Amateur photographers who still expose glass plates want a folding plate camera that goes into a coat pocket or small bag and is ready in seconds. They photograph buildings, groups and landscapes, by hand or on a tripod. They compose on a ground-glass screen, which must be shaded outdoors and covered when carried, and then put a plate holder in its place. The lens must move up and sideways, so that tall buildings can be taken with the camera level.

The maker is a small camera works. No single tool may cost more than 500 dollars, and adjustment is done by a few bench hands.

| Need | Target or limit |
|---|---|
| Volume | 1,000 a year |
| Works cost | 300 dollars at most |
| Plate | quarter-plate, 82.5 × 108 mm |
| Stock holder | 90 mm over its 1 mm flanges; plate face 2 mm behind its front; opening 77 × 102 mm |
| Stock lens | matched pair of 20 mm glasses, 127 mm ± 1%, 23.5 mm over the outer faces |
| Stops | f/8 to f/32, within a third of a stop |
| Folded size, with handle | 125 wide, 160 high, 55 mm deep at most |
| Mass without holder | 1.0 kg at most |
| Focus | infinity to 1.2 m, with a distance scale |
| Lens movement | 10 mm up, 4 mm to each side, at least |
| Lens square to plate | within 0.5° |
| Push on the opened front end | 10 N downward, without folding or bending |
| Force to free the lens for opening or folding | 12 N at most |
| Exposures | 1/25, 1/50, 1/100 s within half a stop; also held open |
| Tripod | 1/4-20 sockets, 5 mm deep, for upright and sideways plates |
| Light | no fogging after 5 minutes in full sun with a holder fitted |

**Design reasoning**

## What the lens and the pocket ask for

Focusing at 1.2 m takes 127² / (1200 − 127) = 15 mm of travel beyond infinity. Focal length scatters by 1.3 mm and the camera's own stack by about 0.5, so the slide must also run 1.8 mm behind nominal infinity. I give it 22 mm in all.

The lens panel stands 118.3 mm in front of the body's rear face at nominal infinity and 138.5 at full focus, yet the folded camera may be only 55 mm deep. The front must therefore collapse, and nothing may shake once it is out.

| Question | Chosen | Rejected, and why |
|---|---|---|
| Light-tight link | pleated leather | Nested rigid boxes, 40 mm deep with 5 mm of overlap: 138.5 / 35 means four, each with a sliding seal, and they can't follow a rising lens |
| Focus drive | rack and pinion, 15.1 mm a turn | M3 screw: 22 / 0.5 = 44 turns |
| Stay for the front | brace with a hooked slot | Friction clamp: 28.5 N / 0.15 = 190 N of clamping on each side |
| Slow speeds | air brake, four turned pieces | Clockwork: several cut wheels with their pivots, against the cost limit |
| Body | routed plywood | Pressed metal needs a die above the tool limit; solid wood leaves some walls short-grained |

## Folding the front into 36 mm

A bed hinged at the body's foot carries the lens and closes as the front cover. At 126.5 mm from hinge to tip, it reaches 131 mm up the 135 mm body. The lens parks on a short track inside the body, 106.5 mm behind where it stands when drawn out with the slide at its rear stop.

Depth is won by letting parts share space. The bed's slide has a 28 mm wide way for the carriage, and the 25 mm lens rim lies in it when shut, with 0.5 mm to spare in front. The price is that the lens must be centred before closing. The focus knob shuts into a pocket that goes right through the plywood, with only leather outside. That pocket lies outside the bellows, so it can't fog the plate.

The bellows has 11 pleats. Full focus with 12 mm of rise needs √(138.5² + 12²) = 139 mm, and the flanks add up to about 165 mm.

## Keeping the bed open and square

Each brace is 61 mm between its pivots, 8 wide and 1 thick. Its upper rivet runs down a slot whose foot turns 2.5 mm aside, square to the brace, so a load along the brace can't push the rivet out. A spring rail, cut in the same stainless sheet, presses the rivet into the hook. Pressing both braces forward frees the bed.

The worst push is on the slide's tip at full focus, 145 mm from the hinge. The braces pull 25.4 mm from the hinge axis, so they share 10 × 145 / 25.4 = 57 N. The most loaded section I find is the root of the bracket's lug: 20.7 N × 3.4 mm / 1.03 mm³ = 68 MPa in bending. The pull's rearward part adds twist, 19.6 N × 3.7 mm / 1.86 mm³ = 39 MPa of shear: √(68² + 3 × 39²) = 96 MPa in all, against DC01's 140 MPa yield. The front's own weight and uneven braces come on top and must be worked out; past yield, the lug must be thicker.

## Drawing out, focusing, raising

The carriage has a foot in a T-shaped way. A spring holds its 2 mm lock pin in a notch, and pinching two grips moves the pin 1.7 mm, out of the notch. The spring gives 1.63 N/mm, so the pinch rises from 1.63 × 3.7 = 6.0 N to 1.63 × 5.4 = 8.8 N.

The pinion has 12 teeth of module 0.4. Unshifted, it would be undercut: it needs a shift of 1 − 12 sin²20° / 2 = 0.30, and gets 0.35. A wave washer behind the knob holds the setting.

An M3 screw in the right post lifts the lens panel 12 mm in 24 turns. Its fine thread holds by friction. For sideways shift, the standard slides on the carriage under a thumb screw.

## A shutter with air for a clock

Two aluminium blades 0.3 mm thick open when a sprung lever strikes their ring. A second lever props them open until a piston, running out of its cylinder, lifts it. A needle meters the air that the piston draws in. Its dial has marks 90, 150 and 210 degrees off the seat. The seat's depth and the thread's start vary, so the dial is pressed on after the needle has found its seat.

Two 2 mm posts locate the separator and the mechanism plate. Each plate takes them in one reamed hole and one slot, 2.6 × 1.96 mm, which grips across and allows 0.3 mm either way along the line of the posts.

## Screen and plate in one plane

The screen frame has the holder's flanges and slides in the same hemmed channels. Its ground face lies 2 mm behind its front, where the holder has its plate. Felt 1.5 mm thick at the channels' mouth is squeezed by 0.2 mm. A sprung door and two leather flaps form the hood and cover the glass when shut.

## Pieces, materials and processes

At 1,000 a year under the tool limit, sheet parts are laser cut and leather is cut with knives or steel-rule dies.

| Pieces | Material | Process and what it asks |
|---|---|---|
| Body | plywood | routed: 4.5 mm walls, round inside corners |
| Bellows, coverings, handle | leather | cut, then pleated or glued: even thickness |
| Slide, carriage, parking track, standard, screen frame | aluminium 6061 | milled: open grooves, cutter radii |
| Bed, door | aluminium 6061 | laser cut: flat outlines |
| Back plate, lens panel, braces, brackets | steel DC01 | laser cut, bent where needed: one thickness |
| Brace tracks | stainless spring steel 301 | laser cut, tapped |
| Guides, rack | brass C360 | sawn from bar, milled or toothed |
| Knobs, cells, shutter case, drive pins | brass C360 | turned: thread reliefs |
| Pinion shaft, rise screw | steel C45 | turned, then hobbed or threaded |
| Blades, iris ring, blade ring | aluminium 5052 | laser cut; the rings are reamed for their pins |
| Coil springs, latch leaves | spring steel | coiled, or cut and bent |

Bought: lenses, ground glass, dowels, standard screws, small rivets, clips and washers.

## Order of assembly

1. Build the bed with slide, rack, pinion and guides; press the hinge pins into the parking track.
2. Fit back plate, catch and spring to the body and dress the back screws flush, then fit the bed, then the braces.
3. Build the shutter; seat the needle, then press on the dial.
4. Join standard, panel, carriage, shutter and bellows.
5. Pinch the grips, run front and body together, glue the bellows, fit the infinity stop.
6. Cover the body and fit the screen. Find infinity with a collimator and glue the scale there. Fit catch and handle.

## Against the brief

| Target | Verdict |
|---|---|
| Volume | not shown: no press dies, but tool prices and bench hours are still to be worked out |
| Cost | not costed; plywood, air brake and single-skin bellows serve it |
| Plate and holder | met: 77 × 102 mm opening, common 2 mm register, channels 1.2 mm high and, with their round bottoms, 90.7 mm wide for flanges 90 × 1 mm |
| Lens spacing | met: 23.5 mm |
| Stops | to be tested: 127 / 15.6 = f/8.1, but the front glass enlarges the stop to an estimated f/7.4, a quarter stop |
| Folded size | met: 110.5 × 143 × 48.8 mm |
| Mass | to be tested; estimated at 0.84 kg |
| Focus | range met, scale unfinished: 0.93 m nominal, 1.02 m with the longest lens and worst stack; the scale's lines run to 1 m, but their figures aren't in the model yet |
| Movement | met: 12 mm up, 5 mm each way |
| Squareness | missed if all play falls one way: the bed's play is 0.12 / 25.4 = 0.27°, and the carriage's foot can add 0.08 / 22.3 = 0.21°, the slide 0.05° and the panel, with 0.15 mm of play on its posts, about 0.2°, so 0.73° in all. Before release, springs must press the carriage's foot up and to one side in its way, where it can also turn by 0.1 / 17.8 = 0.32°, and the panel against its posts. That leaves 0.27 + 0.05 = 0.32° of tilt from play, though the springs add drag in drawing out and raising; errors in the braces and their seats come on top and must be measured. The model doesn't have these springs. Still to be worked out are their room, with only 0.04 mm under and over the foot, how they cross the 9.6 mm gap between parking track and slide without catching, and a force that takes up the play yet lets the lens be drawn out and raised by hand |
| 10 N push | not shown until the lug's sum is complete; then to be tested |
| Freeing force | to be tested; 8.8 N plus friction |
| Exposures | to be tested; 1/25 and 1/100 are the doubtful marks. At 1/25 the needle's gap is 0.125 × 0.05 = 0.006 mm, against 0.01 round the piston: that leak must be worked out before release, and the levers' own time at 1/100. A finger on the blade ring's lever holds the blades open |
| Tripod sockets | met: 6.5 mm deep |
| Shaded, covered screen | met: hood on three sides |
| Light | to be tested |
| Ready in seconds | to be timed |

Known weak spots:

- The shutter depends on low friction and on a piston matched to its bore.
- At full aperture the picture's corners are darker, more so with the lens raised; by how much must be worked out and put to the buyer.
- Only the left post stops the panel at the top. If forced, the right side runs on 1.3 mm to the screw's collar, which must reach that much lower.
- The slide has 0.05 mm a side between its guides, less than the widths scatter, so some beds need easing by hand.
- Back screws can stand proud into the holder's way, so they are dressed flush when the back plate is fitted.
- A tripod screw longer than 7.5 mm in the bed socket meets the slide, so the bush needs a closed end; there is 1 mm for it and its clearance under the slide.

design.py (build123d, millimetres) builds the pieces and their assembly, and ends with product, the parts list, where each made piece names the folder of its shop programs. Its other words: bodies: what moves as one, the first standing still; joins: how the copies of a body hold; joints: a tree, each at 0 in the pose drawn; after: joints that move first; stops: copies that meet at the end of a range; loops: pins that close a linkage; couples: gears, screws, belts and cables; followers: pushed along until they touch; springs: their two ends; order: each copy with the way it comes from, and how far; show: about six seconds of the product at work; set: formed after fitting; along: threaded on before the wire is fixed; pushed: stays until it is moved on; slings: cloth or cord fast to two bodies; bends: pressed aside as the other moves; limbs: a latch, tab or flap that bends as part of its piece; yearly: how many are made in a year; spec: the ratings, loads, sizes and flows of such a product. Part 1 of 3:

FILE: design.py
"""Folding quarter-plate camera with drop bed, rack focusing, rising front and an air-braked leaf shutter."""
from math import acos, atan2, copysign, cos, degrees, hypot, pi, radians, sin, sqrt, tan

from build123d import *


# Body: x across, y forward from its rear face, z up
WIDTH, HEIGHT, DEPTH, SKIN = 110, 135, 36, 0.5  # over the leather
REAR_R, EDGE_R = 6.5, 3.5
WALL, CAVITY_R = 4.5, 5.2
INNER_X = WIDTH / 2 - SKIN - WALL
AXIS_Z = 63.5
OPENING = (77, 102)
SIDE_LINES, LINE_W, LINE_DEEP = (25, 121.5), 1.4, 0.2
SIDE_LINES_AT, TOP_LINES, TOP_LINES_X = (21, 66), (6.5, 33.5), (-38, 38)
SEAM_X = -41.5  # the two skins meet under the top catch and the ring
BUSH_AT, BUSH_D, TRIPOD_D = (20, 22), 8.5, 6.35
BUSH_SCREWS, BUSH_FLANGE = (-8, 8), (10, 1.5)
BUTTON_AT, BUTTON_D, BUTTON_TRAVEL = (22.8, 124), 10, 0.8
STUD_X, STUD_Y, STUD_D, BALL_Z, BALL_D = 47.3, 18, 4, 4, 5.6
STUD_SHANK, STRAP_NUT, NUT_CORNER = 4.6, (6, 6, 3.6), 2.6
RING_R, RING_WIRE = 7.4, 2
STRAP_W, STRAP_T, LOOP_W, CREASE_Y = 14, 1.5, 9.5, 5.4
ARCH_Z, ARCH, ARCH_FLAT = 3.2, (-10, 80), 9.5
LATCH_AT, LATCH_T, LATCH_WASHER = (-43.5, 6.5), 0.8, 0.35
CATCH_X, CATCH_T, CATCH_W, CATCH_ROOT, CATCH_TURN = 45.7, 0.4, 6.4, 3, 3.5
BED_LEAF_T, BED_LEAF_W, BED_LEAF_ROOT = 0.4, 7, 6

# Back: x across, y up from the lens axis, z rearward
BACK_T, BACK_GAP, BACK_X, LIP_X = 1.2, 1.2, 45, 43.9
BACK_Y, CHANNEL_Y = (-61, 70.8), (-59, 59)
BACK_SCREWS = [(x, y) for x in (-38.5, 38.5) for y in (-55.2, 56)]
SEAL = (85, 10.5, 1.5)
SCREEN_AT, SCREEN_T, SCREEN_X, SCREEN_Y = 1.3, 4.5, 44.4, (-62, 70.5)
FLANGE_T, GROOVE_W, GROOVE_X = 1, 1.4, 43.6
BAR_Y, BAR_T, COVE_R, COVE_DEEP = 60.5, 1.2, 8, 1
RECESS_X, RECESS_Y, RECESS_W, RECESS_DEEP = (-41.5, 36), 55.5, 2.5, 1
GLASS, REGISTER = (79.5, 104.5, 1.5), 2  # the ground face lies where a single metal holder has its plate
REBATE = REGISTER + GLASS[2]
DOOR_X, DOOR_H, DOOR_R, DOOR_T = (-SCREEN_X, 39.7), 108.4, 4, 1
CLOTH = 0.5
FOLD = 4 * CLOTH
DOOR_LINES = ((55, 79), (51, 75))
RIVET_X, BRIDGE_X, BRIDGE_W, BRIDGE_H, BRIDGE_PITCH = 36, 41.9, 4, 2.4, 28.4
SCALLOP_X, SCALLOP_Y, SCALLOP_R = 43.9, 19, 10
WIRE_X, WIRE_D, WIRE_SPAN, WIRE_Z, SNAP = 41, 0.6, 18, 2.05, 0.45
HOOD_WIRE, HOOD_SPAN, HOOD_LEG, HOOD_FREE = 0.8, 105, 30, 125
DOOR_HINGE_L, CREASE_END = 88, 1.8

# Bed: y forward from the hinge, z up from the bed's face
HINGE_Y, HINGE_H = 34, 2.1
BED_T, BED_W, BED_Y = 2, 109, (2.2, 126.5)
BED_Z = SKIN + BED_T
GUIDE_X, GUIDE_W, GUIDE_H, GUIDE_Y = 32, 4, 7, (-2.4, 123.5)
GUIDE_SCREWS = (9, 64, 119)
SLIDE_Z, SLIDE_TOP, SLIDE_Y, TONGUE = 5, 9, (2.5, 123), (1.3, 1)
WAY_X, WAY_Z, UNDERCUT = 14, 6.2, (1.8, 1.3)
LEAD_IN, FLARE = (0.5, 0.4), (0.8, 1.6)  # under and over the carriage's foot; at the mouths of its ways
FOCUS, STOP_AT, STOP_D = 22, (-24, 90), 3
MODULE, PINION_TEETH, PINION_SHIFT, RACK_X, RACK_W = 0.4, 12, 0.4, 24, 4
RACK_Y, RACK_H, RACK_GAPS, RACK_SCREWS = (-31, 9), 2.4, range(-20, 3), (-28.5, 6.5)
KNOB_Y, KNOB_Z = 111, 3.3
KNOB_X = (43.6, 54)
KNOB_TEETH, FLUTE_ANGLE = 26, 25
BLOCK = (7, 12, 6)
KEEPER_AT, BED_BUSH_Y = (47.3, 120.5), 45
PIVOT_Y, PIVOT_Z, BRACKET_X, BRACKET_PITCH, LUG_X = 33, 4.2, 42.4, 20, 46.8
BRACE_L, BRACE_W, BRACE_T, JOGGLE = 61, 8, 1, 10
SEAT_Y, NOTCH, RIVET_D, TRACK_SCREWS = 25, 2.5, 2.95, ((-11, 2), (-11, 44))
PARK_Y, PARK_SCREWS = (-29.4, -7.1), [(x, y) for x in (-22, 22) for y in (-25, -15)]

# Front: x to the left, y up, z forward
POST_Y, DECK_Z, POST_X, POST_W, POST_T = 117.8, 21, 35, 7, 6
POST_TOPS, YOKE_H = (90.5, 74.5), 8.5
SLOT_W, CHANNEL_W, LIP_T, SLOT_TOP = 3, 4.6, 1.2, 80.4
SLIDER_Y, SLIDER_PITCH, NUT_Y, SPINDLE_Z = 36.5, 6, 63, 3.4
RISE, SHIFT, DRAW = 12, 5, 106.5
RISE_TEETH, RISE_KNOB_H = 20, 11.5
DECK_X, DECK_Y, TAIL_Y = 37, (-2.3, 15.5), -6.8
GRIP_X, GRIP_Y, GRIP_H = 33, 12, 12
BOLT_Z, BOLT_D, BOLT_X, LOCK_X, PINCH = -3.7, 5, (10.5, 36.5), 14.5, 1.7
LOCK_SPRING = (0.55, 4.5, 9, 15.7, 12)  # wire, outside, coils, free, fitted
CLAMP_Z = 4.2
PANEL_T, PANEL_X, PANEL_Y, WING_X, WING_Y = 1.2, 30, (-29.5, 34.5), 37.3, 23.5
EYE_AT, EYE_R = (30.8, 36.7), (12, 9.2)
INDEX_RIVETS, INDEX_T = ((2, 31.2), (-6, 31.2)), 0.4
PLEATS, PLEAT_DEEP, CUFF = 11, (3, 6), 2  # the pleats deepen forward, clear of the cone of light
BELLOWS_T, REAR_CUFF, LAP = 0.3, 2.5, 8
BELLOWS_REAR, BELLOWS_FRONT = (40, 52, 4), (25.5, 26.5, 9)  # half width, half height, corner

# Shutter, about the lens axis, z forward from the panel
TILT, CASE_R, CASE_H, FLAT_Y, MOUNT_D = -14, 29, 12.2, 27.5, 32
APERTURE, POST_R, LEAF_T = 15.6, 21, 0.3
POST_SLOT = (2.6, 1.96)  # length, width
FLOOR_Z, IRIS_Z, SEPARATOR_Z, RING_Z, PLATE_Z, LEVER_Z = 1.7, 2.5, 3.6, 5.4, 6.5, 8
FLOOR_R, IRIS_R, SEPARATOR_R, RING_OUT, PLATE_R, COVER_T = 23.8, 24.3, 24.7, 25.2, 25.6, 2
IRIS_PIN, IRIS_TURN, IRIS_LEVER = 13, 16, 248
BLADE_PIN, BLADE_TURN, BLADE_HELD, BULB_LEVER, BLADE_LAP = 16, 13, 10.5, -28, 1.5
DRIVE_D, DRIVE_L = 2.4, 1.3
TRIP_AT, ANCHOR_AT, TIME_AT = (20, -60), (21, 238), (15, 18)  # the blade ring's pins: radius, angle
MAIN_AT, MAIN_REST, MAIN_TURN, MAIN_LATCHED, LEVER_T = (13, 16.5), -20, 20, 18.5, 0.8
FINGER_L, TOOTH_AT, MAIN_PIN, NOSE_AT, NOSE_R = 34.9, (27, 194), 22.5, (15.4, 81), 2.5
TRIP_H, RAMP_IN, RAMP_ANGLE, RAMP_L = 1.5, 0.7, 42, 1  # the trip pin over the plate; the finger's lip
TIME_TURN, TIME_NOSE_R, TIME_EYE = 7, 1.8, (-1.2, 4.4)
RELEASE_AT, RELEASE_TAIL, RELEASE_TURN, RELEASE_T = (-11, -8), 190, 5, 1.5
MAIN_POST, BLADE_POST, RELEASE_POST = (4, 23), (5.2, -22.6), (-21, 7)
COVER_SCREWS = (27.3, (20, 140, 285))
BRAKE_Y, BRAKE_Z, BRAKE_D, BRAKE_X, PISTON_D, PISTON_L = 31, 8.45, 7, (-15.5, 12.5), 5.5, 9.7
DIAL_R, DIAL_TURN, DIAL_MARKS = 7, 212, (90, 150, 210)  # degrees off the needle's seat for 1/25, 1/50 and 1/100 s
DIAL_BORE, DIAL_HUB_R, DIAL_HUB_L, NEEDLE_SPARE = 2.95, 2.5, 3, 0.8
FOCAL, OVERRUN = 127, 1.8  # the 5 inch lens; the slide runs back so far behind infinity
MAIN_SPRING = (0.45, 3.2, 15, 9.3, 12)  # wire, outside, coils, free, fitted
BLADE_SPRING = (0.25, 2.6, 28, 9, 15)
RELEASE_SPRING = (0.35, 2.5, 20, 9, 14.6)
TIME_SPRING = (0.2, 2.4, 10, 3, 5.6)
PISTON_SPRING = (0.2, 2.2, 22, 20.5, 12.5)
DIAL_SPRING = (0.3, 4.1, 2, 4.5, 2.35)

LOW, HIGH = (Align.CENTER, Align.CENTER, Align.MIN), (Align.CENTER, Align.CENTER, Align.MAX)
PITCH = {1.6: 0.35, 2: 0.4, 2.5: 0.45, 3: 0.5, TRIPOD_D: 1.27, MOUNT_D: 0.5}
X, Y, Z = Vector(1, 0, 0), Vector(0, 1, 0), Vector(0, 0, 1)


# ---------------------------------------------------------------- features

def polar(r, angle, about=(0, 0)):
    return (about[0] + r * cos(radians(angle)), about[1] + r * sin(radians(angle)))


def rect(x, y, r=0, mode=Mode.ADD):
    with Locations((sum(x) / 2, sum(y) / 2)):
        size = abs(x[1] - x[0]), abs(y[1] - y[0])
        RectangleRounded(*size, r, mode=mode) if r else Rectangle(*size, mode=mode)


def block(x, y, z, mode=Mode.ADD):
    with Locations((sum(x) / 2, sum(y) / 2, sum(z) / 2)):
        Box(*(abs(b - a) for a, b in (x, y, z)), mode=mode)


def disc(at, r, mode=Mode.ADD):
    with Locations(at):
        Circle(r, mode=mode)


def shape(*points, mode=Mode.ADD):
    turn = sum(a[0] * b[1] - a[1] * b[0] for a, b in zip(points, points[1:] + points[:1]))
    Polygon(*(points if turn > 0 else points[::-1]), align=None, mode=mode)


def link(a, ra, b, rb, mode=Mode.ADD):
    """Two circles and what lies between their tangents."""
    way, spread = degrees(atan2(b[1] - a[1], b[0] - a[0])), degrees(acos((ra - rb) / hypot(b[0] - a[0], b[1] - a[1])))
    with BuildSketch(mode=Mode.PRIVATE) as outline:
        with BuildLine():
            near = ThreePointArc(*[polar(ra, way + t, a) for t in (spread, 180, -spread)])
            far = ThreePointArc(*[polar(rb, way + t, b) for t in (-spread, 0, spread)])
            Line(near @ 1, far @ 0)
            Line(far @ 1, near @ 0)
        make_face()
    add(outline.sketch, mode=mode)


def arc_slot(r, start, turn, width, mode=Mode.SUBTRACT):
    SlotArc(Edge.make_circle(r, start_angle=min(start, start + turn), end_angle=max(start, start + turn)), width, mode=mode)


def corners(sketch, *points):
    return [sketch.vertices().sort_by_distance((*p, 0))[0] for p in points]


def strip(t, start, heading, *steps):
    """Section of bent sheet along its middle: a length is a flat, (angle, inner radius) a bend to the left."""
    with BuildSketch(mode=Mode.PRIVATE) as section:
        with BuildLine():
            ends = []
            for side in (t / 2, -t / 2):
                at, way = Vector(polar(side, heading + 90, start)), heading
                first = at
                for step in steps:
                    if isinstance(step, tuple):
                        at = JernArc(at, polar(1, way), step[1] + t / 2 - side * step[0] / abs(step[0]), step[0]) @ 1
                        way += step[0]
                    else:
                        at = PolarLine(at, step, way) @ 1
                ends.append((first, at))
            for a, b in zip(*ends):
                Line(a, b)
        make_face()
    return section.sketch


def turned(*points):
    """Revolves (radius, z) points about z; a third number is the radius of the arc that leads to the point."""
    with BuildSketch(Plane.XZ, mode=Mode.PRIVATE) as half:
        with BuildLine():
            for a, b in zip(points, points[1:] + points[:1]):
                RadiusArc(a[:2], b[:2], b[2]) if len(b) == 3 else Line(a[:2], b)
        make_face()
    revolve(half.sketch, Axis.Z)


def staple(d, span, leg):
    """Wire bent to a U: its back lies along y, its legs point to -z."""
    with BuildLine(Plane.YZ) as path:
        FilletPolyline((-span / 2, -leg), (-span / 2, 0), (span / 2, 0), (span / 2, -leg), radius=WIRE_BEND)
    with BuildSketch(Plane.XY.offset(-leg)) as section:
        disc((0, -span / 2), d / 2)
    sweep(section.sketch, path.wire())


def teeth(count, angle=20, shift=0):
    """Outline of an involute wheel with a tooth on +x."""
    r, a = MODULE * count / 2, radians(angle)
    base, root, tip = r * cos(a), r - (1.25 - shift) * MODULE, r + (1 + shift) * MODULE
    involute = lambda t: tan(t) - t
    half = lambda q: degrees((pi / 2 + 2 * shift * tan(a)) / count + involute(a) - involute(acos(min(1, base / q))))
    with BuildSketch(mode=Mode.PRIVATE) as wheel:
        with BuildLine():
            for mid in (360 * k / count for k in range(count)):
                for side in (-1, 1):
                    ThreePointArc(*[polar(q, mid + side * half(q)) for q in (root, (root + tip) / 2, tip)])
                ThreePointArc(*[polar(tip, mid + side * half(tip)) for side in (-1, 0, 1)])
                Line(polar(root, mid + half(root)), polar(root, mid + 360 / count - half(root)))
        make_face()
    return wheel.sketch


def hole(at, along, d, depth, **more):
    return {"at": list(at), "along": list(along), "d": d, "depth": depth, **more}


def tapped(at, along, size, depth):
    return hole(at, along, round(size - PITCH[size], 2), depth + 1.6 * PITCH[size], tap=size, tap_depth=depth)


def pin_hole(at, along, depth, d=2):
    """Reamed to grip a dowel pin."""
    return hole(at, along, d - 0.2, depth, ream=d - 0.02)


def drill(holes):
    """Cuts holes with their drill points, threads and countersinks."""
    for h in holes:
        r = h["d"] / 2
        bore = [(h["tap"] / 2, h["tap_depth"]), (r, h["tap_depth"])] if "tap" in h else []
        mouth = h.get("tap", h.get("ream", h["d"])) / 2
        r = r if bore else mouth
        sink = h.get("countersink", 0) / 2
        lead = [(sink, 0), (mouth, sink - mouth)] if sink else [(mouth, 0)]
        with BuildPart(mode=Mode.PRIVATE) as cutter:
            turned((0, 0), *lead, *bore, (r, h["depth"]), (0, h["depth"] + 0.6 * r))
        add(Plane(h["at"], z_dir=h["along"]) * cutter.part, mode=Mode.SUBTRACT)


def clearance(at, along, depth):
    """Hole for an M2 countersunk screw."""
    return hole(at, along, 2.2, depth, countersink=4.6)


# ---------------------------------------------------------------- body

OUTER_X = WIDTH / 2 - SKIN
BRACE_RISE = sqrt(BRACE_L**2 - (HINGE_Y + PIVOT_Y - SEAT_Y) ** 2)
SEAT_Z = BED_Z + PIVOT_Z + BRACE_RISE


def shut(y, z):
    """Where a point of the bed lies in the body when the bed is shut."""
    return HINGE_Y + HINGE_H - z, BED_Z + HINGE_H + y


SLOT_FOOT = polar(NOTCH, degrees(acos(BRACE_RISE / BRACE_L)))  # from the rivet's seat, square to the brace
SLOT_L = shut(PIVOT_Y, PIVOT_Z)[1] + sqrt(BRACE_L**2 - (shut(PIVOT_Y, PIVOT_Z)[0] - SEAT_Y - SLOT_FOOT[0]) ** 2) - SEAT_Z
RIVET_ROOM_X, RIVET_ROOM_Y, RIVET_ROOM_Z = INNER_X + 1.3, (SEAT_Y - 3, SEAT_Y + 5), (SEAT_Z - 1, SEAT_Z + SLOT_L + 1)
HINGE_ROOM, NUT_ROOM_Y = (25.3, 36.5), STUD_Y - STRAP_NUT[1] / 2 - 0.2
CATCH_Z = shut(KEEPER_AT[1], 0)[1]
BODY_HOLES = [
    hole((OUTER_X, *BUTTON_AT), -X, 2.6, WALL + 1),
    hole((*LATCH_AT, HEIGHT - SKIN), -Z, 2.1, WALL + 1),
    *[hole((side * STUD_X, STUD_Y, HEIGHT - SKIN), -Z, STUD_D + 0.1, WALL + 2.5) for side in (1, -1)],
    *[clearance((OUTER_X, BUSH_AT[0], BUSH_AT[1] + z), -X, WALL + 0.5) for z in BUSH_SCREWS],
    *[hole((x, 0, AXIS_Z + y), Y, 2.2, WALL + 0.5) for x, y in BACK_SCREWS],
    *[clearance((x, HINGE_Y + y, SKIN), Z, WALL + 0.5) for x, y in PARK_SCREWS],
    *[clearance((side * OUTER_X, SEAT_Y + y, SEAT_Z + z), -side * X, WALL + 0.5) for side in (1, -1) for y, z in TRACK_SCREWS],
]


def casing(inset, front=DEPTH):
    """The body's rounded outside, so far under the leather's face."""
    with BuildPart() as solid:
        block((inset - WIDTH / 2, WIDTH / 2 - inset), (inset - SKIN, front), (inset, HEIGHT - inset))
        fillet(solid.edges().filter_by(Axis.Z).group_by(Axis.Y)[0], REAR_R - inset)
        rims = solid.edges().group_by(Axis.Z)
        fillet([e for e in rims[0] + rims[-1] if e.center().Y < front - 1], EDGE_R - inset)
    return solid.part


def octagon(w, h, c):
    shape((w, h - c), (w - c, h), (c - w, h), (-w, h - c), (-w, c - h), (c - w, -h), (w - c, -h), (w, c - h))


def make_body():
    with BuildPart() as body:
        add(casing(SKIN))
        with BuildSketch(Plane.XZ.offset(-WALL)):
            rect((-INNER_X, INNER_X), (SKIN + WALL, HEIGHT - SKIN - WALL), CAVITY_R)
        extrude(amount=-DEPTH, mode=Mode.SUBTRACT)
        with BuildSketch(Plane.XZ.offset(-NUT_ROOM_Y)):  # tighter corners for the strap's nuts
            rect((-INNER_X, INNER_X), (HEIGHT / 2, HEIGHT - SKIN - WALL), NUT_CORNER)
        extrude(amount=-DEPTH, mode=Mode.SUBTRACT)
        with BuildSketch(Plane.XZ.shift_origin((0, 0, AXIS_Z))) as window:  # takes the bellows' cuff
            octagon(*BELLOWS_REAR)
            fillet(window.vertices(), 2.6)
        extrude(amount=-WALL, mode=Mode.SUBTRACT)
        for side in (1, -1):  # room for the hinges
            block([side * x for x in HINGE_ROOM], (HINGE_Y - 10.7, DEPTH), (0, 6), Mode.SUBTRACT)
        with BuildSketch(Plane.XZ.offset(-RIVET_ROOM_Y[0])):  # grooves for the brace rivets' heads
            for side in (1, -1):
                link(*[v for z in RIVET_ROOM_Z for v in ((side * (RIVET_ROOM_X - 8), z), 8)])
        extrude(amount=RIVET_ROOM_Y[0] - RIVET_ROOM_Y[1], mode=Mode.SUBTRACT)
        with BuildSketch(Plane.YZ.offset(INNER_X)):  # room for the focus knob
            y, z = shut(KNOB_Y, KNOB_Z)
            link((y, z), 6, (y + 10, z), 6)
            disc(BUSH_AT, BUSH_D / 2 + 0.1)
        extrude(amount=WALL, mode=Mode.SUBTRACT)
        with BuildSketch(Plane.YZ.offset(OUTER_X)):
            disc(BUTTON_AT, BUTTON_D / 2)
        extrude(amount=-0.5 - BUTTON_TRAVEL, mode=Mode.SUBTRACT)
        drill(BODY_HOLES)
    return body.part


def cover_holes(side):
    top = [hole((side * STUD_X, STUD_Y, HEIGHT), -Z, STUD_D + 0.2, 2)]
    if side < 0:
        return top + [hole((*LATCH_AT, HEIGHT), -Z, 2.2, 2)]
    return top + [hole((WIDTH / 2, *BUSH_AT), -X, BUSH_D + 0.1, 2), hole((WIDTH / 2, *BUTTON_AT), -X, BUTTON_D, 2)]


def blind_lines(side, inset):
    """The borders that are pressed into the leather of each side and of the top."""
    with BuildPart() as lines:
        with BuildSketch(Plane.YZ.offset(side * (WIDTH / 2 - inset))):
            with Locations(SIDE_LINES_AT):
                Rectangle(SIDE_LINES[0] + LINE_W, SIDE_LINES[1] + LINE_W)
                Rectangle(SIDE_LINES[0] - LINE_W, SIDE_LINES[1] - LINE_W, mode=Mode.SUBTRACT)
        extrude(amount=LINE_DEEP, both=True)
        for y in TOP_LINES if side > 0 else ():
            block(TOP_LINES_X, (y - LINE_W / 2, y + LINE_W / 2), (HEIGHT - inset - LINE_DEEP, HEIGHT))
    return lines.part


def make_body_cover(side):
    with BuildPart() as cover:
        add(casing(0))
        add(casing(SKIN, DEPTH + 2), mode=Mode.SUBTRACT)
        block((SEAM_X, side * WIDTH), (0.1, DEPTH), (0, HEIGHT), Mode.INTERSECT)
        add(blind_lines(side, 0), mode=Mode.SUBTRACT)
        drill(cover_holes(side))
    return cover.part


BUSH_HOLES = [tapped((x, 0, SKIN + WALL + BUSH_FLANGE[1]), -Z, 2, BUSH_FLANGE[1] + 0.8) for x in BUSH_SCREWS]


def make_tripod_bush(grip, flange=(6, 1), holes=()):
    """Thread 1/4-20 UNC, the standard tripod socket; the flange lies inside, and the one that sits in wood is screwed to it."""
    with BuildPart() as bush:
        r, bore = BUSH_D / 2 + 0.02, TRIPOD_D / 2
        with BuildSketch(Plane.XY.offset(grip)):
            Circle(flange[0])
            Circle(r, mode=Mode.SUBTRACT)
        extrude(amount=flange[1])
        turned((bore + 0.3, 0), (r - 0.2, 0), (r, 0.2), (r, 6.5), (bore, 6.5), (bore, 0.3))
        drill(holes)
    return bush.part

def make_button():
    with BuildPart() as button:
        r, end = BUTTON_D / 2 - 0.3, OUTER_X - CATCH_X - CATCH_T
        clip = WALL + 0.15
        turned((0, 1), (r - 1, 1), (r, 0.3, 1.2), (r, -0.5), (1.2, -0.5), (1.2, -clip), (0.95, -clip), (0.95, -clip - 0.55), (1.2, -clip - 0.55), (1.2, -end), (0, -end))
    return button.part

def make_bed_catch():
    """Leaf whose window snaps over the keeper; origin at the root of its outer face."""
    foot = (BACK_SCREWS[-1][0] - CATCH_X - CATCH_T, AXIS_Z + BACK_SCREWS[-1][1] - CATCH_Z)
    with BuildPart() as catch:
        with BuildSketch(Plane.XY.offset(-CATCH_W / 2)):
            add(strip(CATCH_T, (-2.5, CATCH_T / 2), 0, 0.5, (90, 1.6), 29))
        extrude(amount=CATCH_W)
        with BuildSketch(Plane.XZ):
            rect((foot[0] - 3, -2.5), (-CATCH_W / 2, CATCH_W / 2))
            link(foot, 3, (foot[0], -1), 3)
            disc(foot, 1.1, Mode.SUBTRACT)
        extrude(amount=-CATCH_T)
        block((-1, 1), (27.7, 29.5), (-1.8, 1.8), Mode.SUBTRACT)
        with BuildSketch(Plane.YZ):  # passes under the strap's nut
            link((STUD_Y - WALL - 2.5, 3.9), 3, (STUD_Y - WALL + 2.5, 3.9), 3)
        extrude(amount=1, both=True, mode=Mode.SUBTRACT)
    return catch.part


def make_bed_spring():
    with BuildPart() as leaf:
        with BuildSketch():
            add(strip(BED_LEAF_T, (-3.5, BED_LEAF_T / 2), 0, 7.5, (27, 3), 57, (-45, 3), 2.5))
        extrude(amount=BED_LEAF_W / 2, both=True)
        with BuildSketch(Plane.XZ):
            Circle(1.1)
        extrude(amount=-BED_LEAF_T, mode=Mode.SUBTRACT)
    return leaf.part


STUD_HOLES = [hole((0, -BALL_D / 2, BALL_Z), Y, 2.6, BALL_D + 1)]
STUD_THREAD = (-SKIN - WALL - STRAP_NUT[2], -STUD_SHANK - 1)
STRAP_NUT_HOLES = [hole((0, 0, 0), -Z, 3.1, 1), tapped((0, 0, -STRAP_NUT[2]), Z, 3, STRAP_NUT[2] + 1)]


def make_strap_stud():
    with BuildPart() as stud:
        neck = polar(BALL_D / 2, -55, (0, BALL_Z))
        tip, relief = STUD_THREAD
        turned((0, tip), (1.1, tip), (1.5, tip + 0.4), (1.5, relief), (1.15, relief), (1.15, -STUD_SHANK), (STUD_D / 2, -STUD_SHANK), (STUD_D / 2, 0), (3.5, 0), (3.5, 0.4),
               (neck[0], 1.1), neck, (BALL_D / 2, BALL_Z, -BALL_D / 2), (0, BALL_Z + BALL_D / 2, -BALL_D / 2))
        drill(STUD_HOLES)
    return stud.part


def make_strap_nut():
    """Fits the corner under the top wall, which keeps it from turning."""
    with BuildPart() as nut:
        with BuildSketch(Plane.XZ):
            rect((-20, INNER_X - STUD_X), (-20, 0), NUT_CORNER)
            rect((-STRAP_NUT[0], STRAP_NUT[0]), (-STRAP_NUT[2], 0), mode=Mode.INTERSECT)
        extrude(amount=STRAP_NUT[1] / 2, both=True)
        drill(STRAP_NUT_HOLES)
    return nut.part


RING_ARC = 356


def make_strap_ring():
    with BuildPart() as ring:
        with BuildSketch(Plane.XZ.rotated((0, 0, (360 - RING_ARC) / 2))):
            disc((RING_R, 0), RING_WIRE / 2)
        revolve(axis=Axis.Z, revolution_arc=RING_ARC)
    return ring.part


def make_handle():
    """Arched strap; each end goes through its ring and is sewn back under itself."""
    with BuildPart() as handle:
        with BuildSketch(Plane.XZ):
            add(strip(STRAP_T, (0, ARCH_Z), 0, ARCH, ARCH_FLAT, (24, 8), 6.3, (-30, 8), 2, (-164, 1.5), 9, (-16, 6), 3.3, (6, 6), 8))
            mirror(about=Plane.YZ)
        extrude(amount=STRAP_W / 2, both=True)
        with BuildSketch():
            wide, narrow = STRAP_W / 2, LOOP_W / 2
            shape((0, wide), (20, wide), (30, narrow), (45, narrow), (45, -narrow), (30, -narrow), (20, -wide), (0, -wide))
            mirror(about=Plane.YZ)
        extrude(amount=10, both=True, mode=Mode.INTERSECT)
        with BuildSketch(Plane.XZ.offset(CREASE_Y), Plane.XZ.offset(-CREASE_Y)):  # a creased line along each edge
            add(strip(0.6, (0, ARCH_Z + STRAP_T / 2), 0, (ARCH[0], ARCH[1] + STRAP_T - 0.3), ARCH_FLAT))
            mirror(about=Plane.YZ)
        extrude(amount=0.15, both=True, mode=Mode.SUBTRACT)
    return handle.part


def make_top_catch():
    with BuildPart() as catch:
        with BuildSketch() as plate:
            shape((1.7, 3), (-6.6, 3), (-6.6, -9.3), (1.7, -9.3), (1.7, -5.6), (0.2, -5), (0.2, -3.6), (1.7, -3))
            fillet(corners(plate, (1.7, 3), (1.7, -9.3), (-6.6, -9.3)), 1.2)
            rect((-7, -5), (-4.8, 3), mode=Mode.SUBTRACT)
            Circle(0.75, mode=Mode.SUBTRACT)
        extrude(amount=LATCH_T)
        with BuildSketch(Plane.XZ.offset(-3)):
            add(strip(LATCH_T, (-5, LATCH_T / 2), 180, 1, (-90, 0.8), 2.2))
        extrude(amount=7)
        fillet(catch.edges().filter_by(Axis.X).group_by(Axis.Z)[-1], 1.8)
    return catch.part


def make_catch_pin():
    with BuildPart() as pin:
        clip = SKIN + WALL + LATCH_WASHER - 0.1
        turned((0, LATCH_T), (0.72, LATCH_T), (0.72, 0), (1, 0), (1, -clip), (0.75, -clip), (0.75, -clip - 0.5), (1, -clip - 0.5), (1, -clip - 1.2), (0, -clip - 1.2))
    return pin.part


TRACK_HOLES = [tapped((*p, BRACE_T), -Z, 2, BRACE_T + 0.8) for p in TRACK_SCREWS]
SLOT_R, DETENT_L, DETENT_W, DETENT_PRESS = 1.6, 36, 1.4, 0.25
RAIL_X, DETENT_TURN = SLOT_FOOT[0] + SLOT_R, degrees(atan2(SLOT_FOOT[0], DETENT_L))


def make_brace_track():
    """The slot's foot is hooked square to the brace, so that no load on the bed moves the rivet; the front rail is a spring that presses it in. Origin at the rivet's seat."""
    floor, tip = SLOT_FOOT[1] - SLOT_R, RIVET_D / 2 - DETENT_PRESS
    with BuildPart() as track:
        with BuildSketch():
            rect((-15, RAIL_X + 3.5), (-5.5, SLOT_L + 5.5), 2)
            link(SLOT_FOOT, SLOT_R, (SLOT_FOOT[0], SLOT_L), SLOT_R, Mode.SUBTRACT)
            link((0, 0), RIVET_D / 2 + 0.01, SLOT_FOOT, SLOT_R, Mode.SUBTRACT)
            rect((RAIL_X + DETENT_W, 15), (floor, DETENT_L + 1), 1, Mode.SUBTRACT)
            rect((SLOT_FOOT[0], 15), (floor, DETENT_L), mode=Mode.SUBTRACT)
            shape((tip, floor + 0.4), (SLOT_R + DETENT_W, floor + 0.4), (RAIL_X + DETENT_W, DETENT_L), (RAIL_X, DETENT_L), (SLOT_R + 0.1, 2.4))
        extrude(amount=BRACE_T)
        drill(TRACK_HOLES)
    return track.part


# ---------------------------------------------------------------- back

BACK_HOLES = [tapped((*p, BACK_T), -Z, 2, BACK_T + 0.8) for p in BACK_SCREWS]


def make_back_plate():
    with BuildPart() as plate:
        with BuildSketch():
            rect((-BACK_X + 0.6, BACK_X - 0.6), BACK_Y)
            RectangleRounded(*OPENING, 2, mode=Mode.SUBTRACT)
            rect((-SEAL[0] / 2 - 0.1, SEAL[0] / 2 + 0.1), (BACK_Y[1] - SEAL[1] - 0.3, BACK_Y[1]), mode=Mode.SUBTRACT)
            rect((-11.5, 11.5), (BACK_Y[0], BACK_Y[0] + 1.5), mode=Mode.SUBTRACT)
        extrude(amount=BACK_T)
        with BuildSketch(Plane.XZ.offset(-CHANNEL_Y[0])):
            add(strip(BACK_T, (BACK_X - 1, BACK_T / 2), 0, 1, (180, BACK_GAP / 2), BACK_X - LIP_X))
            mirror(about=Plane.YZ)
        extrude(amount=CHANNEL_Y[0] - CHANNEL_Y[1])
        with BuildSketch(Plane.YZ):  # the screen stands on this tab
            add(strip(BACK_T, (SCREEN_Y[0] + 3.2, BACK_T / 2), 180, 2.2, (-90, 1), 2.8))
        extrude(amount=10, both=True)
        drill(BACK_HOLES)
    return plate.part


def make_light_seal():
    with BuildPart() as seal:
        Box(*SEAL, align=LOW)
    return seal.part


FOOT_BEVEL = 0.5
SCREEN_HOLES = [
    *[tapped((BRIDGE_X, side * BRIDGE_PITCH / 2, SCREEN_T), -Z, 1.6, SCREEN_T + 0.7) for side in (1, -1)],
    *[hole((WIRE_X, side * WIRE_SPAN / 2, SCREEN_T), -Z, WIRE_D + 0.05, 1.7) for side in (1, -1)],
]


def make_screen_frame():
    """Its flanges run in the back plate's channels, as those of a plate holder do."""
    with BuildPart() as frame:
        block((-SCREEN_X, SCREEN_X), SCREEN_Y, (0, SCREEN_T))
        block((-BACK_X, BACK_X), SCREEN_Y, (0, FLANGE_T))
        block((-SCREEN_X, SCREEN_X - 2), (BAR_Y, SCREEN_Y[1]), (SCREEN_T, SCREEN_T + BAR_T))
        for side in (1, -1):
            block((side * GROOVE_X, side * BACK_X), SCREEN_Y, (FLANGE_T, FLANGE_T + GROOVE_W), Mode.SUBTRACT)
        with BuildSketch(Plane.XY.offset(FLANGE_T + GROOVE_W)):  # scallop beside the door catch
            link((SCALLOP_X + SCALLOP_R, -SCALLOP_Y), SCALLOP_R, (SCALLOP_X + SCALLOP_R, SCALLOP_Y), SCALLOP_R)
        extrude(amount=SCREEN_T, mode=Mode.SUBTRACT)
        with BuildSketch(Plane.YZ):  # finger hollow
            disc(((BAR_Y + SCREEN_Y[1]) / 2, SCREEN_T + BAR_T + COVE_R - COVE_DEEP), COVE_R)
        extrude(amount=BACK_X, both=True, mode=Mode.SUBTRACT)
        with BuildSketch(Plane.XY.offset(SCREEN_T)):  # recess over the door; its ends are round
            link((RECESS_X[0], RECESS_Y), RECESS_W / 2, (RECESS_X[1], RECESS_Y), RECESS_W / 2)
        extrude(amount=-RECESS_DEEP, mode=Mode.SUBTRACT)
        with BuildSketch():
            RectangleRounded(*OPENING, 2.6)
        extrude(amount=SCREEN_T, mode=Mode.SUBTRACT)
        with BuildSketch():  # rebate for the glass
            RectangleRounded(GLASS[0] + 1, GLASS[1] + 2.4, 1.6)
        extrude(amount=REBATE, mode=Mode.SUBTRACT)
        with BuildSketch():  # the top edge stands off the plush
            rect((-40, BACK_X + 5), (SCREEN_Y[1] - 5, SCREEN_Y[1] + 5), 2.6)
        extrude(amount=FLANGE_T + GROOVE_W, mode=Mode.SUBTRACT)
        with BuildSketch(Plane.YZ):  # the foot rides over the plush, clears the stop tab's bend and leads the flanges into the channels
            shape((SCREEN_Y[0], 0), (SCREEN_Y[0] + FOOT_BEVEL, 0), (SCREEN_Y[0], FOOT_BEVEL))
            shape((SCREEN_Y[0], FLANGE_T - 0.3), (SCREEN_Y[0] + 0.5, FLANGE_T + 0.2), (SCREEN_Y[0], FLANGE_T + 0.2))
        extrude(amount=BACK_X, both=True, mode=Mode.SUBTRACT)
        drill(SCREEN_HOLES)
    return frame.part


def make_ground_glass():
    with BuildPart() as glass:
        Box(*GLASS, align=HIGH)
    return glass.part


def door_panel(t):
    with BuildSketch() as outline:
        rect(DOOR_X, (-DOOR_H / 2, DOOR_H / 2))
        fillet(outline.vertices().group_by(Axis.X)[-1], DOOR_R)
        disc((RIVET_X, 0), 0.8, Mode.SUBTRACT)
    extrude(outline.sketch, t)


def make_door():
    with BuildPart() as door:
        door_panel(DOOR_T)
    return door.part


def make_door_cover():
    with BuildPart() as cover:
        door_panel(SKIN)
        with BuildSketch(Plane.XY.offset(SKIN)):
            with Locations((sum(DOOR_X) / 2, 0)):
                for w, h in DOOR_LINES:
                    Rectangle(w + 0.3, h + 0.3)
                    Rectangle(w - 0.3, h - 0.3, mode=Mode.SUBTRACT)
        extrude(amount=-0.3, mode=Mode.SUBTRACT)
    return cover.part


def make_door_tongue():
    """Its hemmed nose cams the catch wire aside, both ways."""
    nose = WIRE_X - WIRE_D / 2 + SNAP - 0.75 - RIVET_X
    with BuildPart() as tongue:
        with BuildSketch(Plane.XZ):
            add(strip(0.5, (-2.6, -0.25), 0, 2.6 + nose, (-180, 0.25), 2))
        extrude(amount=2.6, both=True)
        with BuildSketch():
            shape((-2.6, -2.6), (1, -2.6), (2, -1.7), (6, -1.7), (6, 1.7), (2, 1.7), (1, 2.6), (-2.6, 2.6))
            Circle(0.8, mode=Mode.SUBTRACT)
        extrude(amount=-2, mode=Mode.INTERSECT)
    return tongue.part


def make_catch_bridge():
    with BuildPart() as bridge:
        with BuildSketch(Plane.YZ):
            slope = (BRIDGE_H - 1.5 * (1 - cos(radians(75)))) / sin(radians(75))
            add(strip(0.5, (0, BRIDGE_H + 0.25), 0, 9.9, (-75, 0.5), slope, (75, 0.5), 5))
            mirror(about=Plane.YZ)
        extrude(amount=BRIDGE_W / 2, both=True)
        with BuildSketch():
            SlotCenterToCenter(BRIDGE_PITCH + 0.6, BRIDGE_W, rotation=90)
            with Locations((0, BRIDGE_PITCH / 2), (0, -BRIDGE_PITCH / 2)):
                Circle(0.85, mode=Mode.SUBTRACT)
            edge = -BRIDGE_W / 2
            shape((edge, 5), (edge + 1.6, 3.2), (edge + 1.6, -3.2), (edge, -5), mode=Mode.SUBTRACT)
            disc((BRIDGE_W / 2 + 59.4, 0), 60, Mode.SUBTRACT)
        extrude(amount=5, both=True, mode=Mode.INTERSECT)
    return bridge.part


WIRE_LEG, WIRE_BEND = WIRE_Z + 1.6, 1.5


def make_catch_wire():
    with BuildPart() as wire:
        staple(WIRE_D, WIRE_SPAN, WIRE_LEG)
    return wire.part


def make_hood_spring():
    """Torsion bar in the hinge's fold; its legs lie in the flaps, one against the frame and one against the door."""
    with BuildPart() as wire:
        staple(HOOD_WIRE, HOOD_SPAN, HOOD_LEG)
    return wire.part


def folded_cloth(*outline):
    """A skin folded double along x, lying between frame and door."""
    with BuildSketch(Plane.YZ) as section:
        add(strip(CLOTH, (70, FOLD / 2 - CLOTH / 2), 180, 70, (180, CLOTH), 70))
    extrude(section.sketch, 70, both=True)
    with BuildSketch() as plan:
        shape(*outline)
    extrude(plan.sketch, FOLD, both=True, mode=Mode.INTERSECT)


def make_door_hinge():
    with BuildPart() as hinge:
        folded_cloth((-DOOR_HINGE_L / 2, -2), (DOOR_HINGE_L / 2, -2), (DOOR_HINGE_L / 2, 4.5), (-DOOR_HINGE_L / 2, 4.5))
    return hinge.part


def make_hood_flap():
    """Its crease runs up to the hood spring's bar, and keeps it in the hinge's fold."""
    with BuildPart() as flap:  # a quarter fan, glued to frame and door along its edges
        folded_cloth((CREASE_END, -2), (58, -2), (58, 54), (54, 58), (-1, 3), (CREASE_END, 0.5))
    return flap.part


# ---------------------------------------------------------------- bed

BLOCK_X = GUIDE_X + GUIDE_W + BLOCK[0] / 2
BLOCK_SCREWS = (-3.8, 3.8)
BED_SCREWS = [(side * (GUIDE_X + GUIDE_W / 2), y) for side in (1, -1) for y in GUIDE_SCREWS] + [(BLOCK_X, KNOB_Y + y) for y in BLOCK_SCREWS]
BRACKET_SCREWS = [(side * BRACKET_X, PIVOT_Y + way * BRACKET_PITCH / 2) for side in (1, -1) for way in (1, -1)]
BED_HOLES = [
    *[clearance((*p, -BED_T), Z, BED_T + 0.5) for p in BED_SCREWS],
    *[tapped((*p, 0), -Z, 2.5, BED_T + 0.9) for p in BRACKET_SCREWS],
    *[pin_hole((*p, 0), -Z, BED_T + 1, d) for p, d in ((STOP_AT, STOP_D), (KEEPER_AT, 2))],
    hole((0, BED_BUSH_Y, 0), -Z, BUSH_D - 0.2, BED_T + 1, ream=BUSH_D),
]


def bed_panel(t):
    with BuildSketch() as outline:
        rect((-BED_W / 2, BED_W / 2), BED_Y, 1)
        rect((KNOB_X[0] - 0.6, BED_W), (KNOB_Y - 5, KNOB_Y + 5), 1, Mode.SUBTRACT)
        disc((0, BED_BUSH_Y), BUSH_D / 2 + (0.1 if t == SKIN else 0), Mode.SUBTRACT)
    extrude(outline.sketch, -t)


def make_bed():
    with BuildPart() as bed:
        bed_panel(BED_T)
        drill(BED_HOLES)
    return bed.part


def make_bed_cover():
    with BuildPart() as cover:
        bed_panel(SKIN)
    return cover.part


def guide_holes(side):
    holes = [tapped((0, y, 0), Z, 2, 2.7) for y in GUIDE_SCREWS] + [hole((GUIDE_W / 2, 0, HINGE_H), -X, 2.05, GUIDE_W + 1)]
    return holes + [hole((GUIDE_W / 2, KNOB_Y, KNOB_Z), -X, 4.2, GUIDE_W + 1)] * (side > 0)


def make_guide(side):
    with BuildPart() as guide:
        block((-GUIDE_W / 2, GUIDE_W / 2), GUIDE_Y, (0, GUIDE_H))
        fillet(guide.edges().filter_by(Axis.Y).group_by(Axis.Z)[-1].sort_by(Axis.X)[-1 if side > 0 else 0], 1)
        block((-side * GUIDE_W, side * (TONGUE[0] + 0.2 - GUIDE_W / 2)), GUIDE_Y, (SLIDE_Z - 0.04, SLIDE_Z + TONGUE[1] + 0.04), Mode.SUBTRACT)
        drill(guide_holes(side))
    return guide.part


LOCK_Y = POST_Y + GRIP_Y - HINGE_Y
INFINITY_AT = (-20, POST_Y + DECK_Y[1] + 2 - HINGE_Y)
SLIDE_HOLES = [tapped((*INFINITY_AT, SLIDE_TOP), -Z, 2, 4.8), *[tapped((RACK_X, KNOB_Y + y, SLIDE_TOP), -Z, 1.6, 2) for y in RACK_SCREWS]]


def carriage_way(y, notch):
    """T-slot for the carriage's foot, flared at y[0], with the notch that its lock drops into."""
    block((-WAY_X, WAY_X), y, (WAY_Z, SLIDE_TOP), Mode.SUBTRACT)
    block((-WAY_X - UNDERCUT[0], WAY_X + UNDERCUT[0]), y, (WAY_Z, WAY_Z + UNDERCUT[1]), Mode.SUBTRACT)
    with BuildSketch(Plane.XY.offset(SLIDE_TOP)) as cut:
        link((WAY_X - 2, notch), 1.05, (LOCK_X + 0.1, notch), 1.05)
        throat = y[0] + copysign(FLARE[1], y[1] - y[0])
        shape((WAY_X + FLARE[0], y[0]), (WAY_X, throat), (-WAY_X, throat), (-WAY_X - FLARE[0], y[0]))
    extrude(cut.sketch, WAY_Z - SLIDE_TOP, mode=Mode.SUBTRACT)


SCALE_Y = 60
RACK_LINE = KNOB_Z + MODULE * (PINION_TEETH / 2 + PINION_SHIFT)
RACK_TOP = RACK_LINE - MODULE + RACK_H


def make_focus_slide():
    with BuildPart() as slide:
        block((0.05 - GUIDE_X, GUIDE_X - 0.05), SLIDE_Y, (SLIDE_Z, SLIDE_TOP))
        block((-GUIDE_X - TONGUE[0], GUIDE_X + TONGUE[0]), SLIDE_Y, (SLIDE_Z, SLIDE_Z + TONGUE[1]))
        carriage_way(SLIDE_Y, LOCK_Y)
        with BuildSketch(Plane.XY.offset(SLIDE_Z)):  # pockets for the rack and the stop pin
            rect((RACK_X - 2.3, RACK_X + 2.3), (KNOB_Y + RACK_Y[0] - 1.5, KNOB_Y + RACK_Y[1] + 1.5), 1.6)
            link((STOP_AT[0], STOP_AT[1] - 0.2), STOP_D / 2 + 0.2, (STOP_AT[0], STOP_AT[1] - FOCUS + 0.2), STOP_D / 2 + 0.2)
        extrude(amount=RACK_TOP - SLIDE_Z, mode=Mode.SUBTRACT)
        with BuildSketch(Plane.XY.offset(SLIDE_TOP)):  # index for the scale
            link((4 - GUIDE_X, SCALE_Y), 0.5, (-GUIDE_X - 1, SCALE_Y), 0.5)
        extrude(amount=-0.2, mode=Mode.SUBTRACT)
        drill(SLIDE_HOLES)
    return slide.part


SCALE_TICKS = [0] + [FOCAL**2 / (far - FOCAL) for far in (10000, 5000, 3000, 2000, 1500, 1000)]


def make_scale():
    with BuildPart() as scale:  # infinity to one metre; glued on once infinity has been found on a collimator
        block((-1.5, 1.5), (-3, FOCUS + 3), (0, 0.8))
        for y in SCALE_TICKS:
            block((-0.8, 1.2), (y - 0.1, y + 0.1), (0.5, 0.8), Mode.SUBTRACT)
    return scale.part


LUG_W = 6
PARK_HOLES = [
    *[tapped((*p, SLIDE_TOP), -Z, 2, SLIDE_TOP - BED_Z + 0.8) for p in PARK_SCREWS],
    *[pin_hole((side * GUIDE_X, 0, HINGE_H), -side * X, LUG_W + 1.5) for side in (1, -1)],
]

def make_parking_track():
    """Holds the carriage in the body, and carries the bed's hinge pins."""
    with BuildPart() as track:
        half = GUIDE_X - 0.1
        block((-half, half), PARK_Y, (SKIN + WALL - BED_Z, SLIDE_TOP))
        for side in (1, -1):
            block((side * half, side * (half - LUG_W)), (-10.5, 2), (HINGE_H - 2, HINGE_H + 2))
        carriage_way(PARK_Y[::-1], LOCK_Y - DRAW)
        drill(PARK_HOLES)
    return track.part


RACK_PITCH = pi * MODULE
RACK_HOLES = [hole((0, y, -MODULE), Z, 1.7, 3) for y in RACK_SCREWS]

def make_rack():
    with BuildPart() as rack:  # origin on the pitch line
        block((-RACK_W / 2, RACK_W / 2), RACK_Y, (-MODULE, RACK_H - MODULE))
        with BuildSketch(Plane.YZ):
            mouth, root = (RACK_PITCH / 4 + deep * MODULE * tan(radians(20)) for deep in (1, -1.25))
            with Locations([(k * RACK_PITCH, 0) for k in RACK_GAPS]):
                shape((-mouth, -MODULE), (mouth, -MODULE), (root, 1.25 * MODULE), (-root, 1.25 * MODULE))
        extrude(amount=RACK_W, both=True, mode=Mode.SUBTRACT)
        drill(RACK_HOLES)
    return rack.part


PINION_W, SHAFT_D, KNURL_D, SHAFT_END = 3.6, 2.95, 2.55, KNOB_X[1] - RACK_X - 3
KNOB_HOLE = hole((0, 0, 0), Z, KNURL_D - 0.05, SHAFT_END + RACK_X - KNOB_X[0] + 0.6)


def make_pinion_shaft():
    with BuildPart() as shaft:
        with BuildSketch(Plane.XY.offset(-PINION_W / 2)):
            add(teeth(PINION_TEETH, shift=PINION_SHIFT - 0.05))
        extrude(amount=PINION_W)
        collar, seat, r, knurl = GUIDE_X + GUIDE_W - RACK_X, KNOB_X[0] - RACK_X, SHAFT_D / 2, KNURL_D / 2
        turned((0, 0), (r, 0), (r, collar - 2), (2, collar - 2), (2, collar), (r, collar), (r, seat), (knurl, seat), (knurl, SHAFT_END - 0.3), (knurl - 0.3, SHAFT_END), (0, SHAFT_END))
    return shaft.part


def make_focus_knob():
    with BuildPart() as knob:
        with BuildSketch():
            add(teeth(KNOB_TEETH, FLUTE_ANGLE))
        extrude(amount=KNOB_X[1] - KNOB_X[0])
        drill([KNOB_HOLE])
    return knob.part


BLOCK_HOLES = [hole((BLOCK[0] / 2, 0, KNOB_Z), -X, 2.8, BLOCK[0] + 1, ream=3), *[tapped((0, y, 0), Z, 2, 2.7) for y in BLOCK_SCREWS]]


def make_bearing_block():
    with BuildPart() as bearing:
        Box(*BLOCK, align=LOW)
        drill(BLOCK_HOLES)
    return bearing.part


def make_keeper():
    with BuildPart() as keeper:
        turned((0, -BED_T), (0.8, -BED_T), (1, 0.2 - BED_T), (1, 2.2), (2, 2.2), (2, 2.4), (0.8, 3.7), (0, 3.7))
    return keeper.part


LUG_OUT = LUG_X - BRACKET_X
BRACKET_HOLES = [hole((LUG_OUT, 0, PIVOT_Z), -X, 2.1, 2)]


def make_brace_bracket():
    with BuildPart() as bracket:
        with BuildSketch():
            SlotCenterToCenter(BRACKET_PITCH + 2, 2 * LUG_OUT, rotation=90)
            with Locations((0, BRACKET_PITCH / 2), (0, -BRACKET_PITCH / 2)):
                Circle(1.35, mode=Mode.SUBTRACT)
            rect((1.6, 6), (-4.2, 4.2), mode=Mode.SUBTRACT)
        extrude(amount=BRACE_T)
        with BuildSketch(Plane.XZ):
            add(strip(BRACE_T, (1, BRACE_T / 2), 0, LUG_OUT - 3, (90, 1), PIVOT_Z + 1))
        extrude(amount=3.1, both=True)
        fillet(bracket.edges().filter_by(Axis.X).group_by(Axis.Z)[-1], 2.9)
        drill(BRACKET_HOLES)
    return bracket.part


BRACE_HOLES = [hole((0, 0, BRACE_T), -Z, 2.8, 2, ream=3)]


def make_brace():
    with BuildPart() as brace:
        with BuildSketch(Plane.XZ):
            slope = (BRACE_T - 3 * (1 - cos(radians(JOGGLE)))) / sin(radians(JOGGLE))
            add(strip(BRACE_T, (-5, BRACE_T / 2), 0, 28, (JOGGLE, 1), slope, (-JOGGLE, 1), 40))
        extrude(amount=BRACE_W, both=True)
        with BuildSketch():
            link((0, 0), BRACE_W / 2, (BRACE_L, 0), BRACE_W / 2)
            disc((BRACE_L, 0), 1.05, Mode.SUBTRACT)
        extrude(amount=5, mode=Mode.INTERSECT)
        drill(BRACE_HOLES)
    return brace.part


def make_brace_rivet(staked=True):
    """Shoulder rivet; z = 0 is its shoulder."""
    tail = [(1, -BRACE_T), (1.5, -BRACE_T), (1.5, -BRACE_T - 0.6), (0, -BRACE_T - 0.6)] if staked else [(1, -BRACE_T - 1.35), (0, -BRACE_T - 1.35)]
    with BuildPart() as rivet:
        turned((0, 2), (2.1, 2), (2.7, 1.5), (2.7, 1.2), (RIVET_D / 2, 1.2), (RIVET_D / 2, 0), (1, 0), *tail)
    return rivet.part


# ---------------------------------------------------------------- front

FOOT_Z = BED_Z + WAY_Z - DECK_Z
FOOT_FACES = (FOOT_Z + 0.04, FOOT_Z + UNDERCUT[1] - 0.04)
LEDGE_H, LIP_H, LIP_Y = 6, 7.5, (POST_T + 0.1, POST_T + 3.6)
CARRIAGE_HOLES = [
    hole((DECK_X, GRIP_Y, BOLT_Z), -X, BOLT_D + 0.1, DECK_X - BOLT_X[0] + LOCK_SPRING[4] - 0.2),
    tapped((0, LIP_Y[1], CLAMP_Z), -Y, 3, 4.6),
    tapped((-GRIP_X, GRIP_Y, 0), -Z, 2.5, 8.5),
]


def make_carriage():
    """Origin on the deck, under the standard's rear face."""
    with BuildPart() as carriage:
        foot, (sole, top) = (TAIL_Y, DECK_Y[1]), FOOT_FACES
        block((-DECK_X, DECK_X), DECK_Y, (-7.5, 0))
        block((-23, 23), DECK_Y, (-8.8, -7.5))
        block((0.05 - WAY_X, WAY_X - 0.05), DECK_Y, (sole, -8.8))
        block((-WAY_X - 1.5, WAY_X + 1.5), foot, (sole, top))
        with BuildSketch(Plane.YZ):
            for end, way in zip(foot, (1, -1)):
                shape((end, sole), (end + way * LEAD_IN[0], sole), (end, sole + LEAD_IN[0]))
                shape((end, top - LEAD_IN[1]), (end + way * (LEAD_IN[1] + 0.2), top + 0.2), (end, top + 0.2))
        extrude(amount=DECK_X, both=True, mode=Mode.SUBTRACT)
        block((-30, 30), (DECK_Y[0], 0), (0, LEDGE_H))
        block((-10, 10), LIP_Y, (0, LIP_H))
        with BuildSketch():
            disc((-GRIP_X, GRIP_Y), 1.75)
        extrude(amount=BOLT_Z + BOLT_D / 2, mode=Mode.SUBTRACT)
        with BuildSketch():
            link((GRIP_X - PINCH + 0.05, GRIP_Y), 1.75, (GRIP_X - 0.05, GRIP_Y), 1.75)
        extrude(amount=BOLT_Z, mode=Mode.SUBTRACT)
        with BuildSketch():
            link((LOCK_X - PINCH - 0.2, GRIP_Y), 1.3, (LOCK_X + 1, GRIP_Y), 1.3)
        extrude(amount=FOOT_Z, mode=Mode.SUBTRACT)
        drill(CARRIAGE_HOLES)
    return carriage.part


BOLT_HOLES = [tapped((BOLT_D / 2, 0, GRIP_X - BOLT_X[0]), -X, 2.5, BOLT_D + 1), pin_hole((-BOLT_D / 2, 0, LOCK_X - BOLT_X[0]), X, BOLT_D + 1)]


def make_lock_bolt():
    with BuildPart() as bolt:
        r, end = BOLT_D / 2, BOLT_X[1] - BOLT_X[0]
        turned((0, 0), (r - 0.2, 0), (r, 0.2), (r, end - 0.3), (r - 0.3, end), (0, end))
        drill(BOLT_HOLES)
    return bolt.part


def make_grip():
    with BuildPart() as grip:
        seat = BOLT_Z + BOLT_D / 2
        turned((0, seat - 4.4), (0.9, seat - 4.4), (1.25, seat - 4.05), (1.25, seat - 0.9), (0.95, seat - 0.9), (0.95, seat), (1.7, seat), (1.7, 0.1), (3.3, 0.1), (3.3, 0.7),
               (1.9, 2.7, 2.5), (1.9, GRIP_H - 3), (2.8, GRIP_H - 2), (2.8, GRIP_H - 0.8), (2, GRIP_H), (0, GRIP_H))
    return grip.part


def make_shift_screw():
    with BuildPart() as screw:
        turned((0, 0), (1.2, 0), (1.2, 1.2), (1.5, 1.5), (1.5, 4.8), (1.15, 4.8), (1.15, 5.8), (3.5, 5.8), (3.8, 6.1), (3.8, 9.5), (3.5, 9.8), (0, 9.8))
    return screw.part


STANDARD_HOLES = [hole((-POST_X, POST_TOPS[0], SPINDLE_Z), -Y, 3.3, POST_TOPS[0] - SLOT_TOP + 0.6, ream=3.5)]
TONGUE_L, SLIDER_L = 9.5, 12
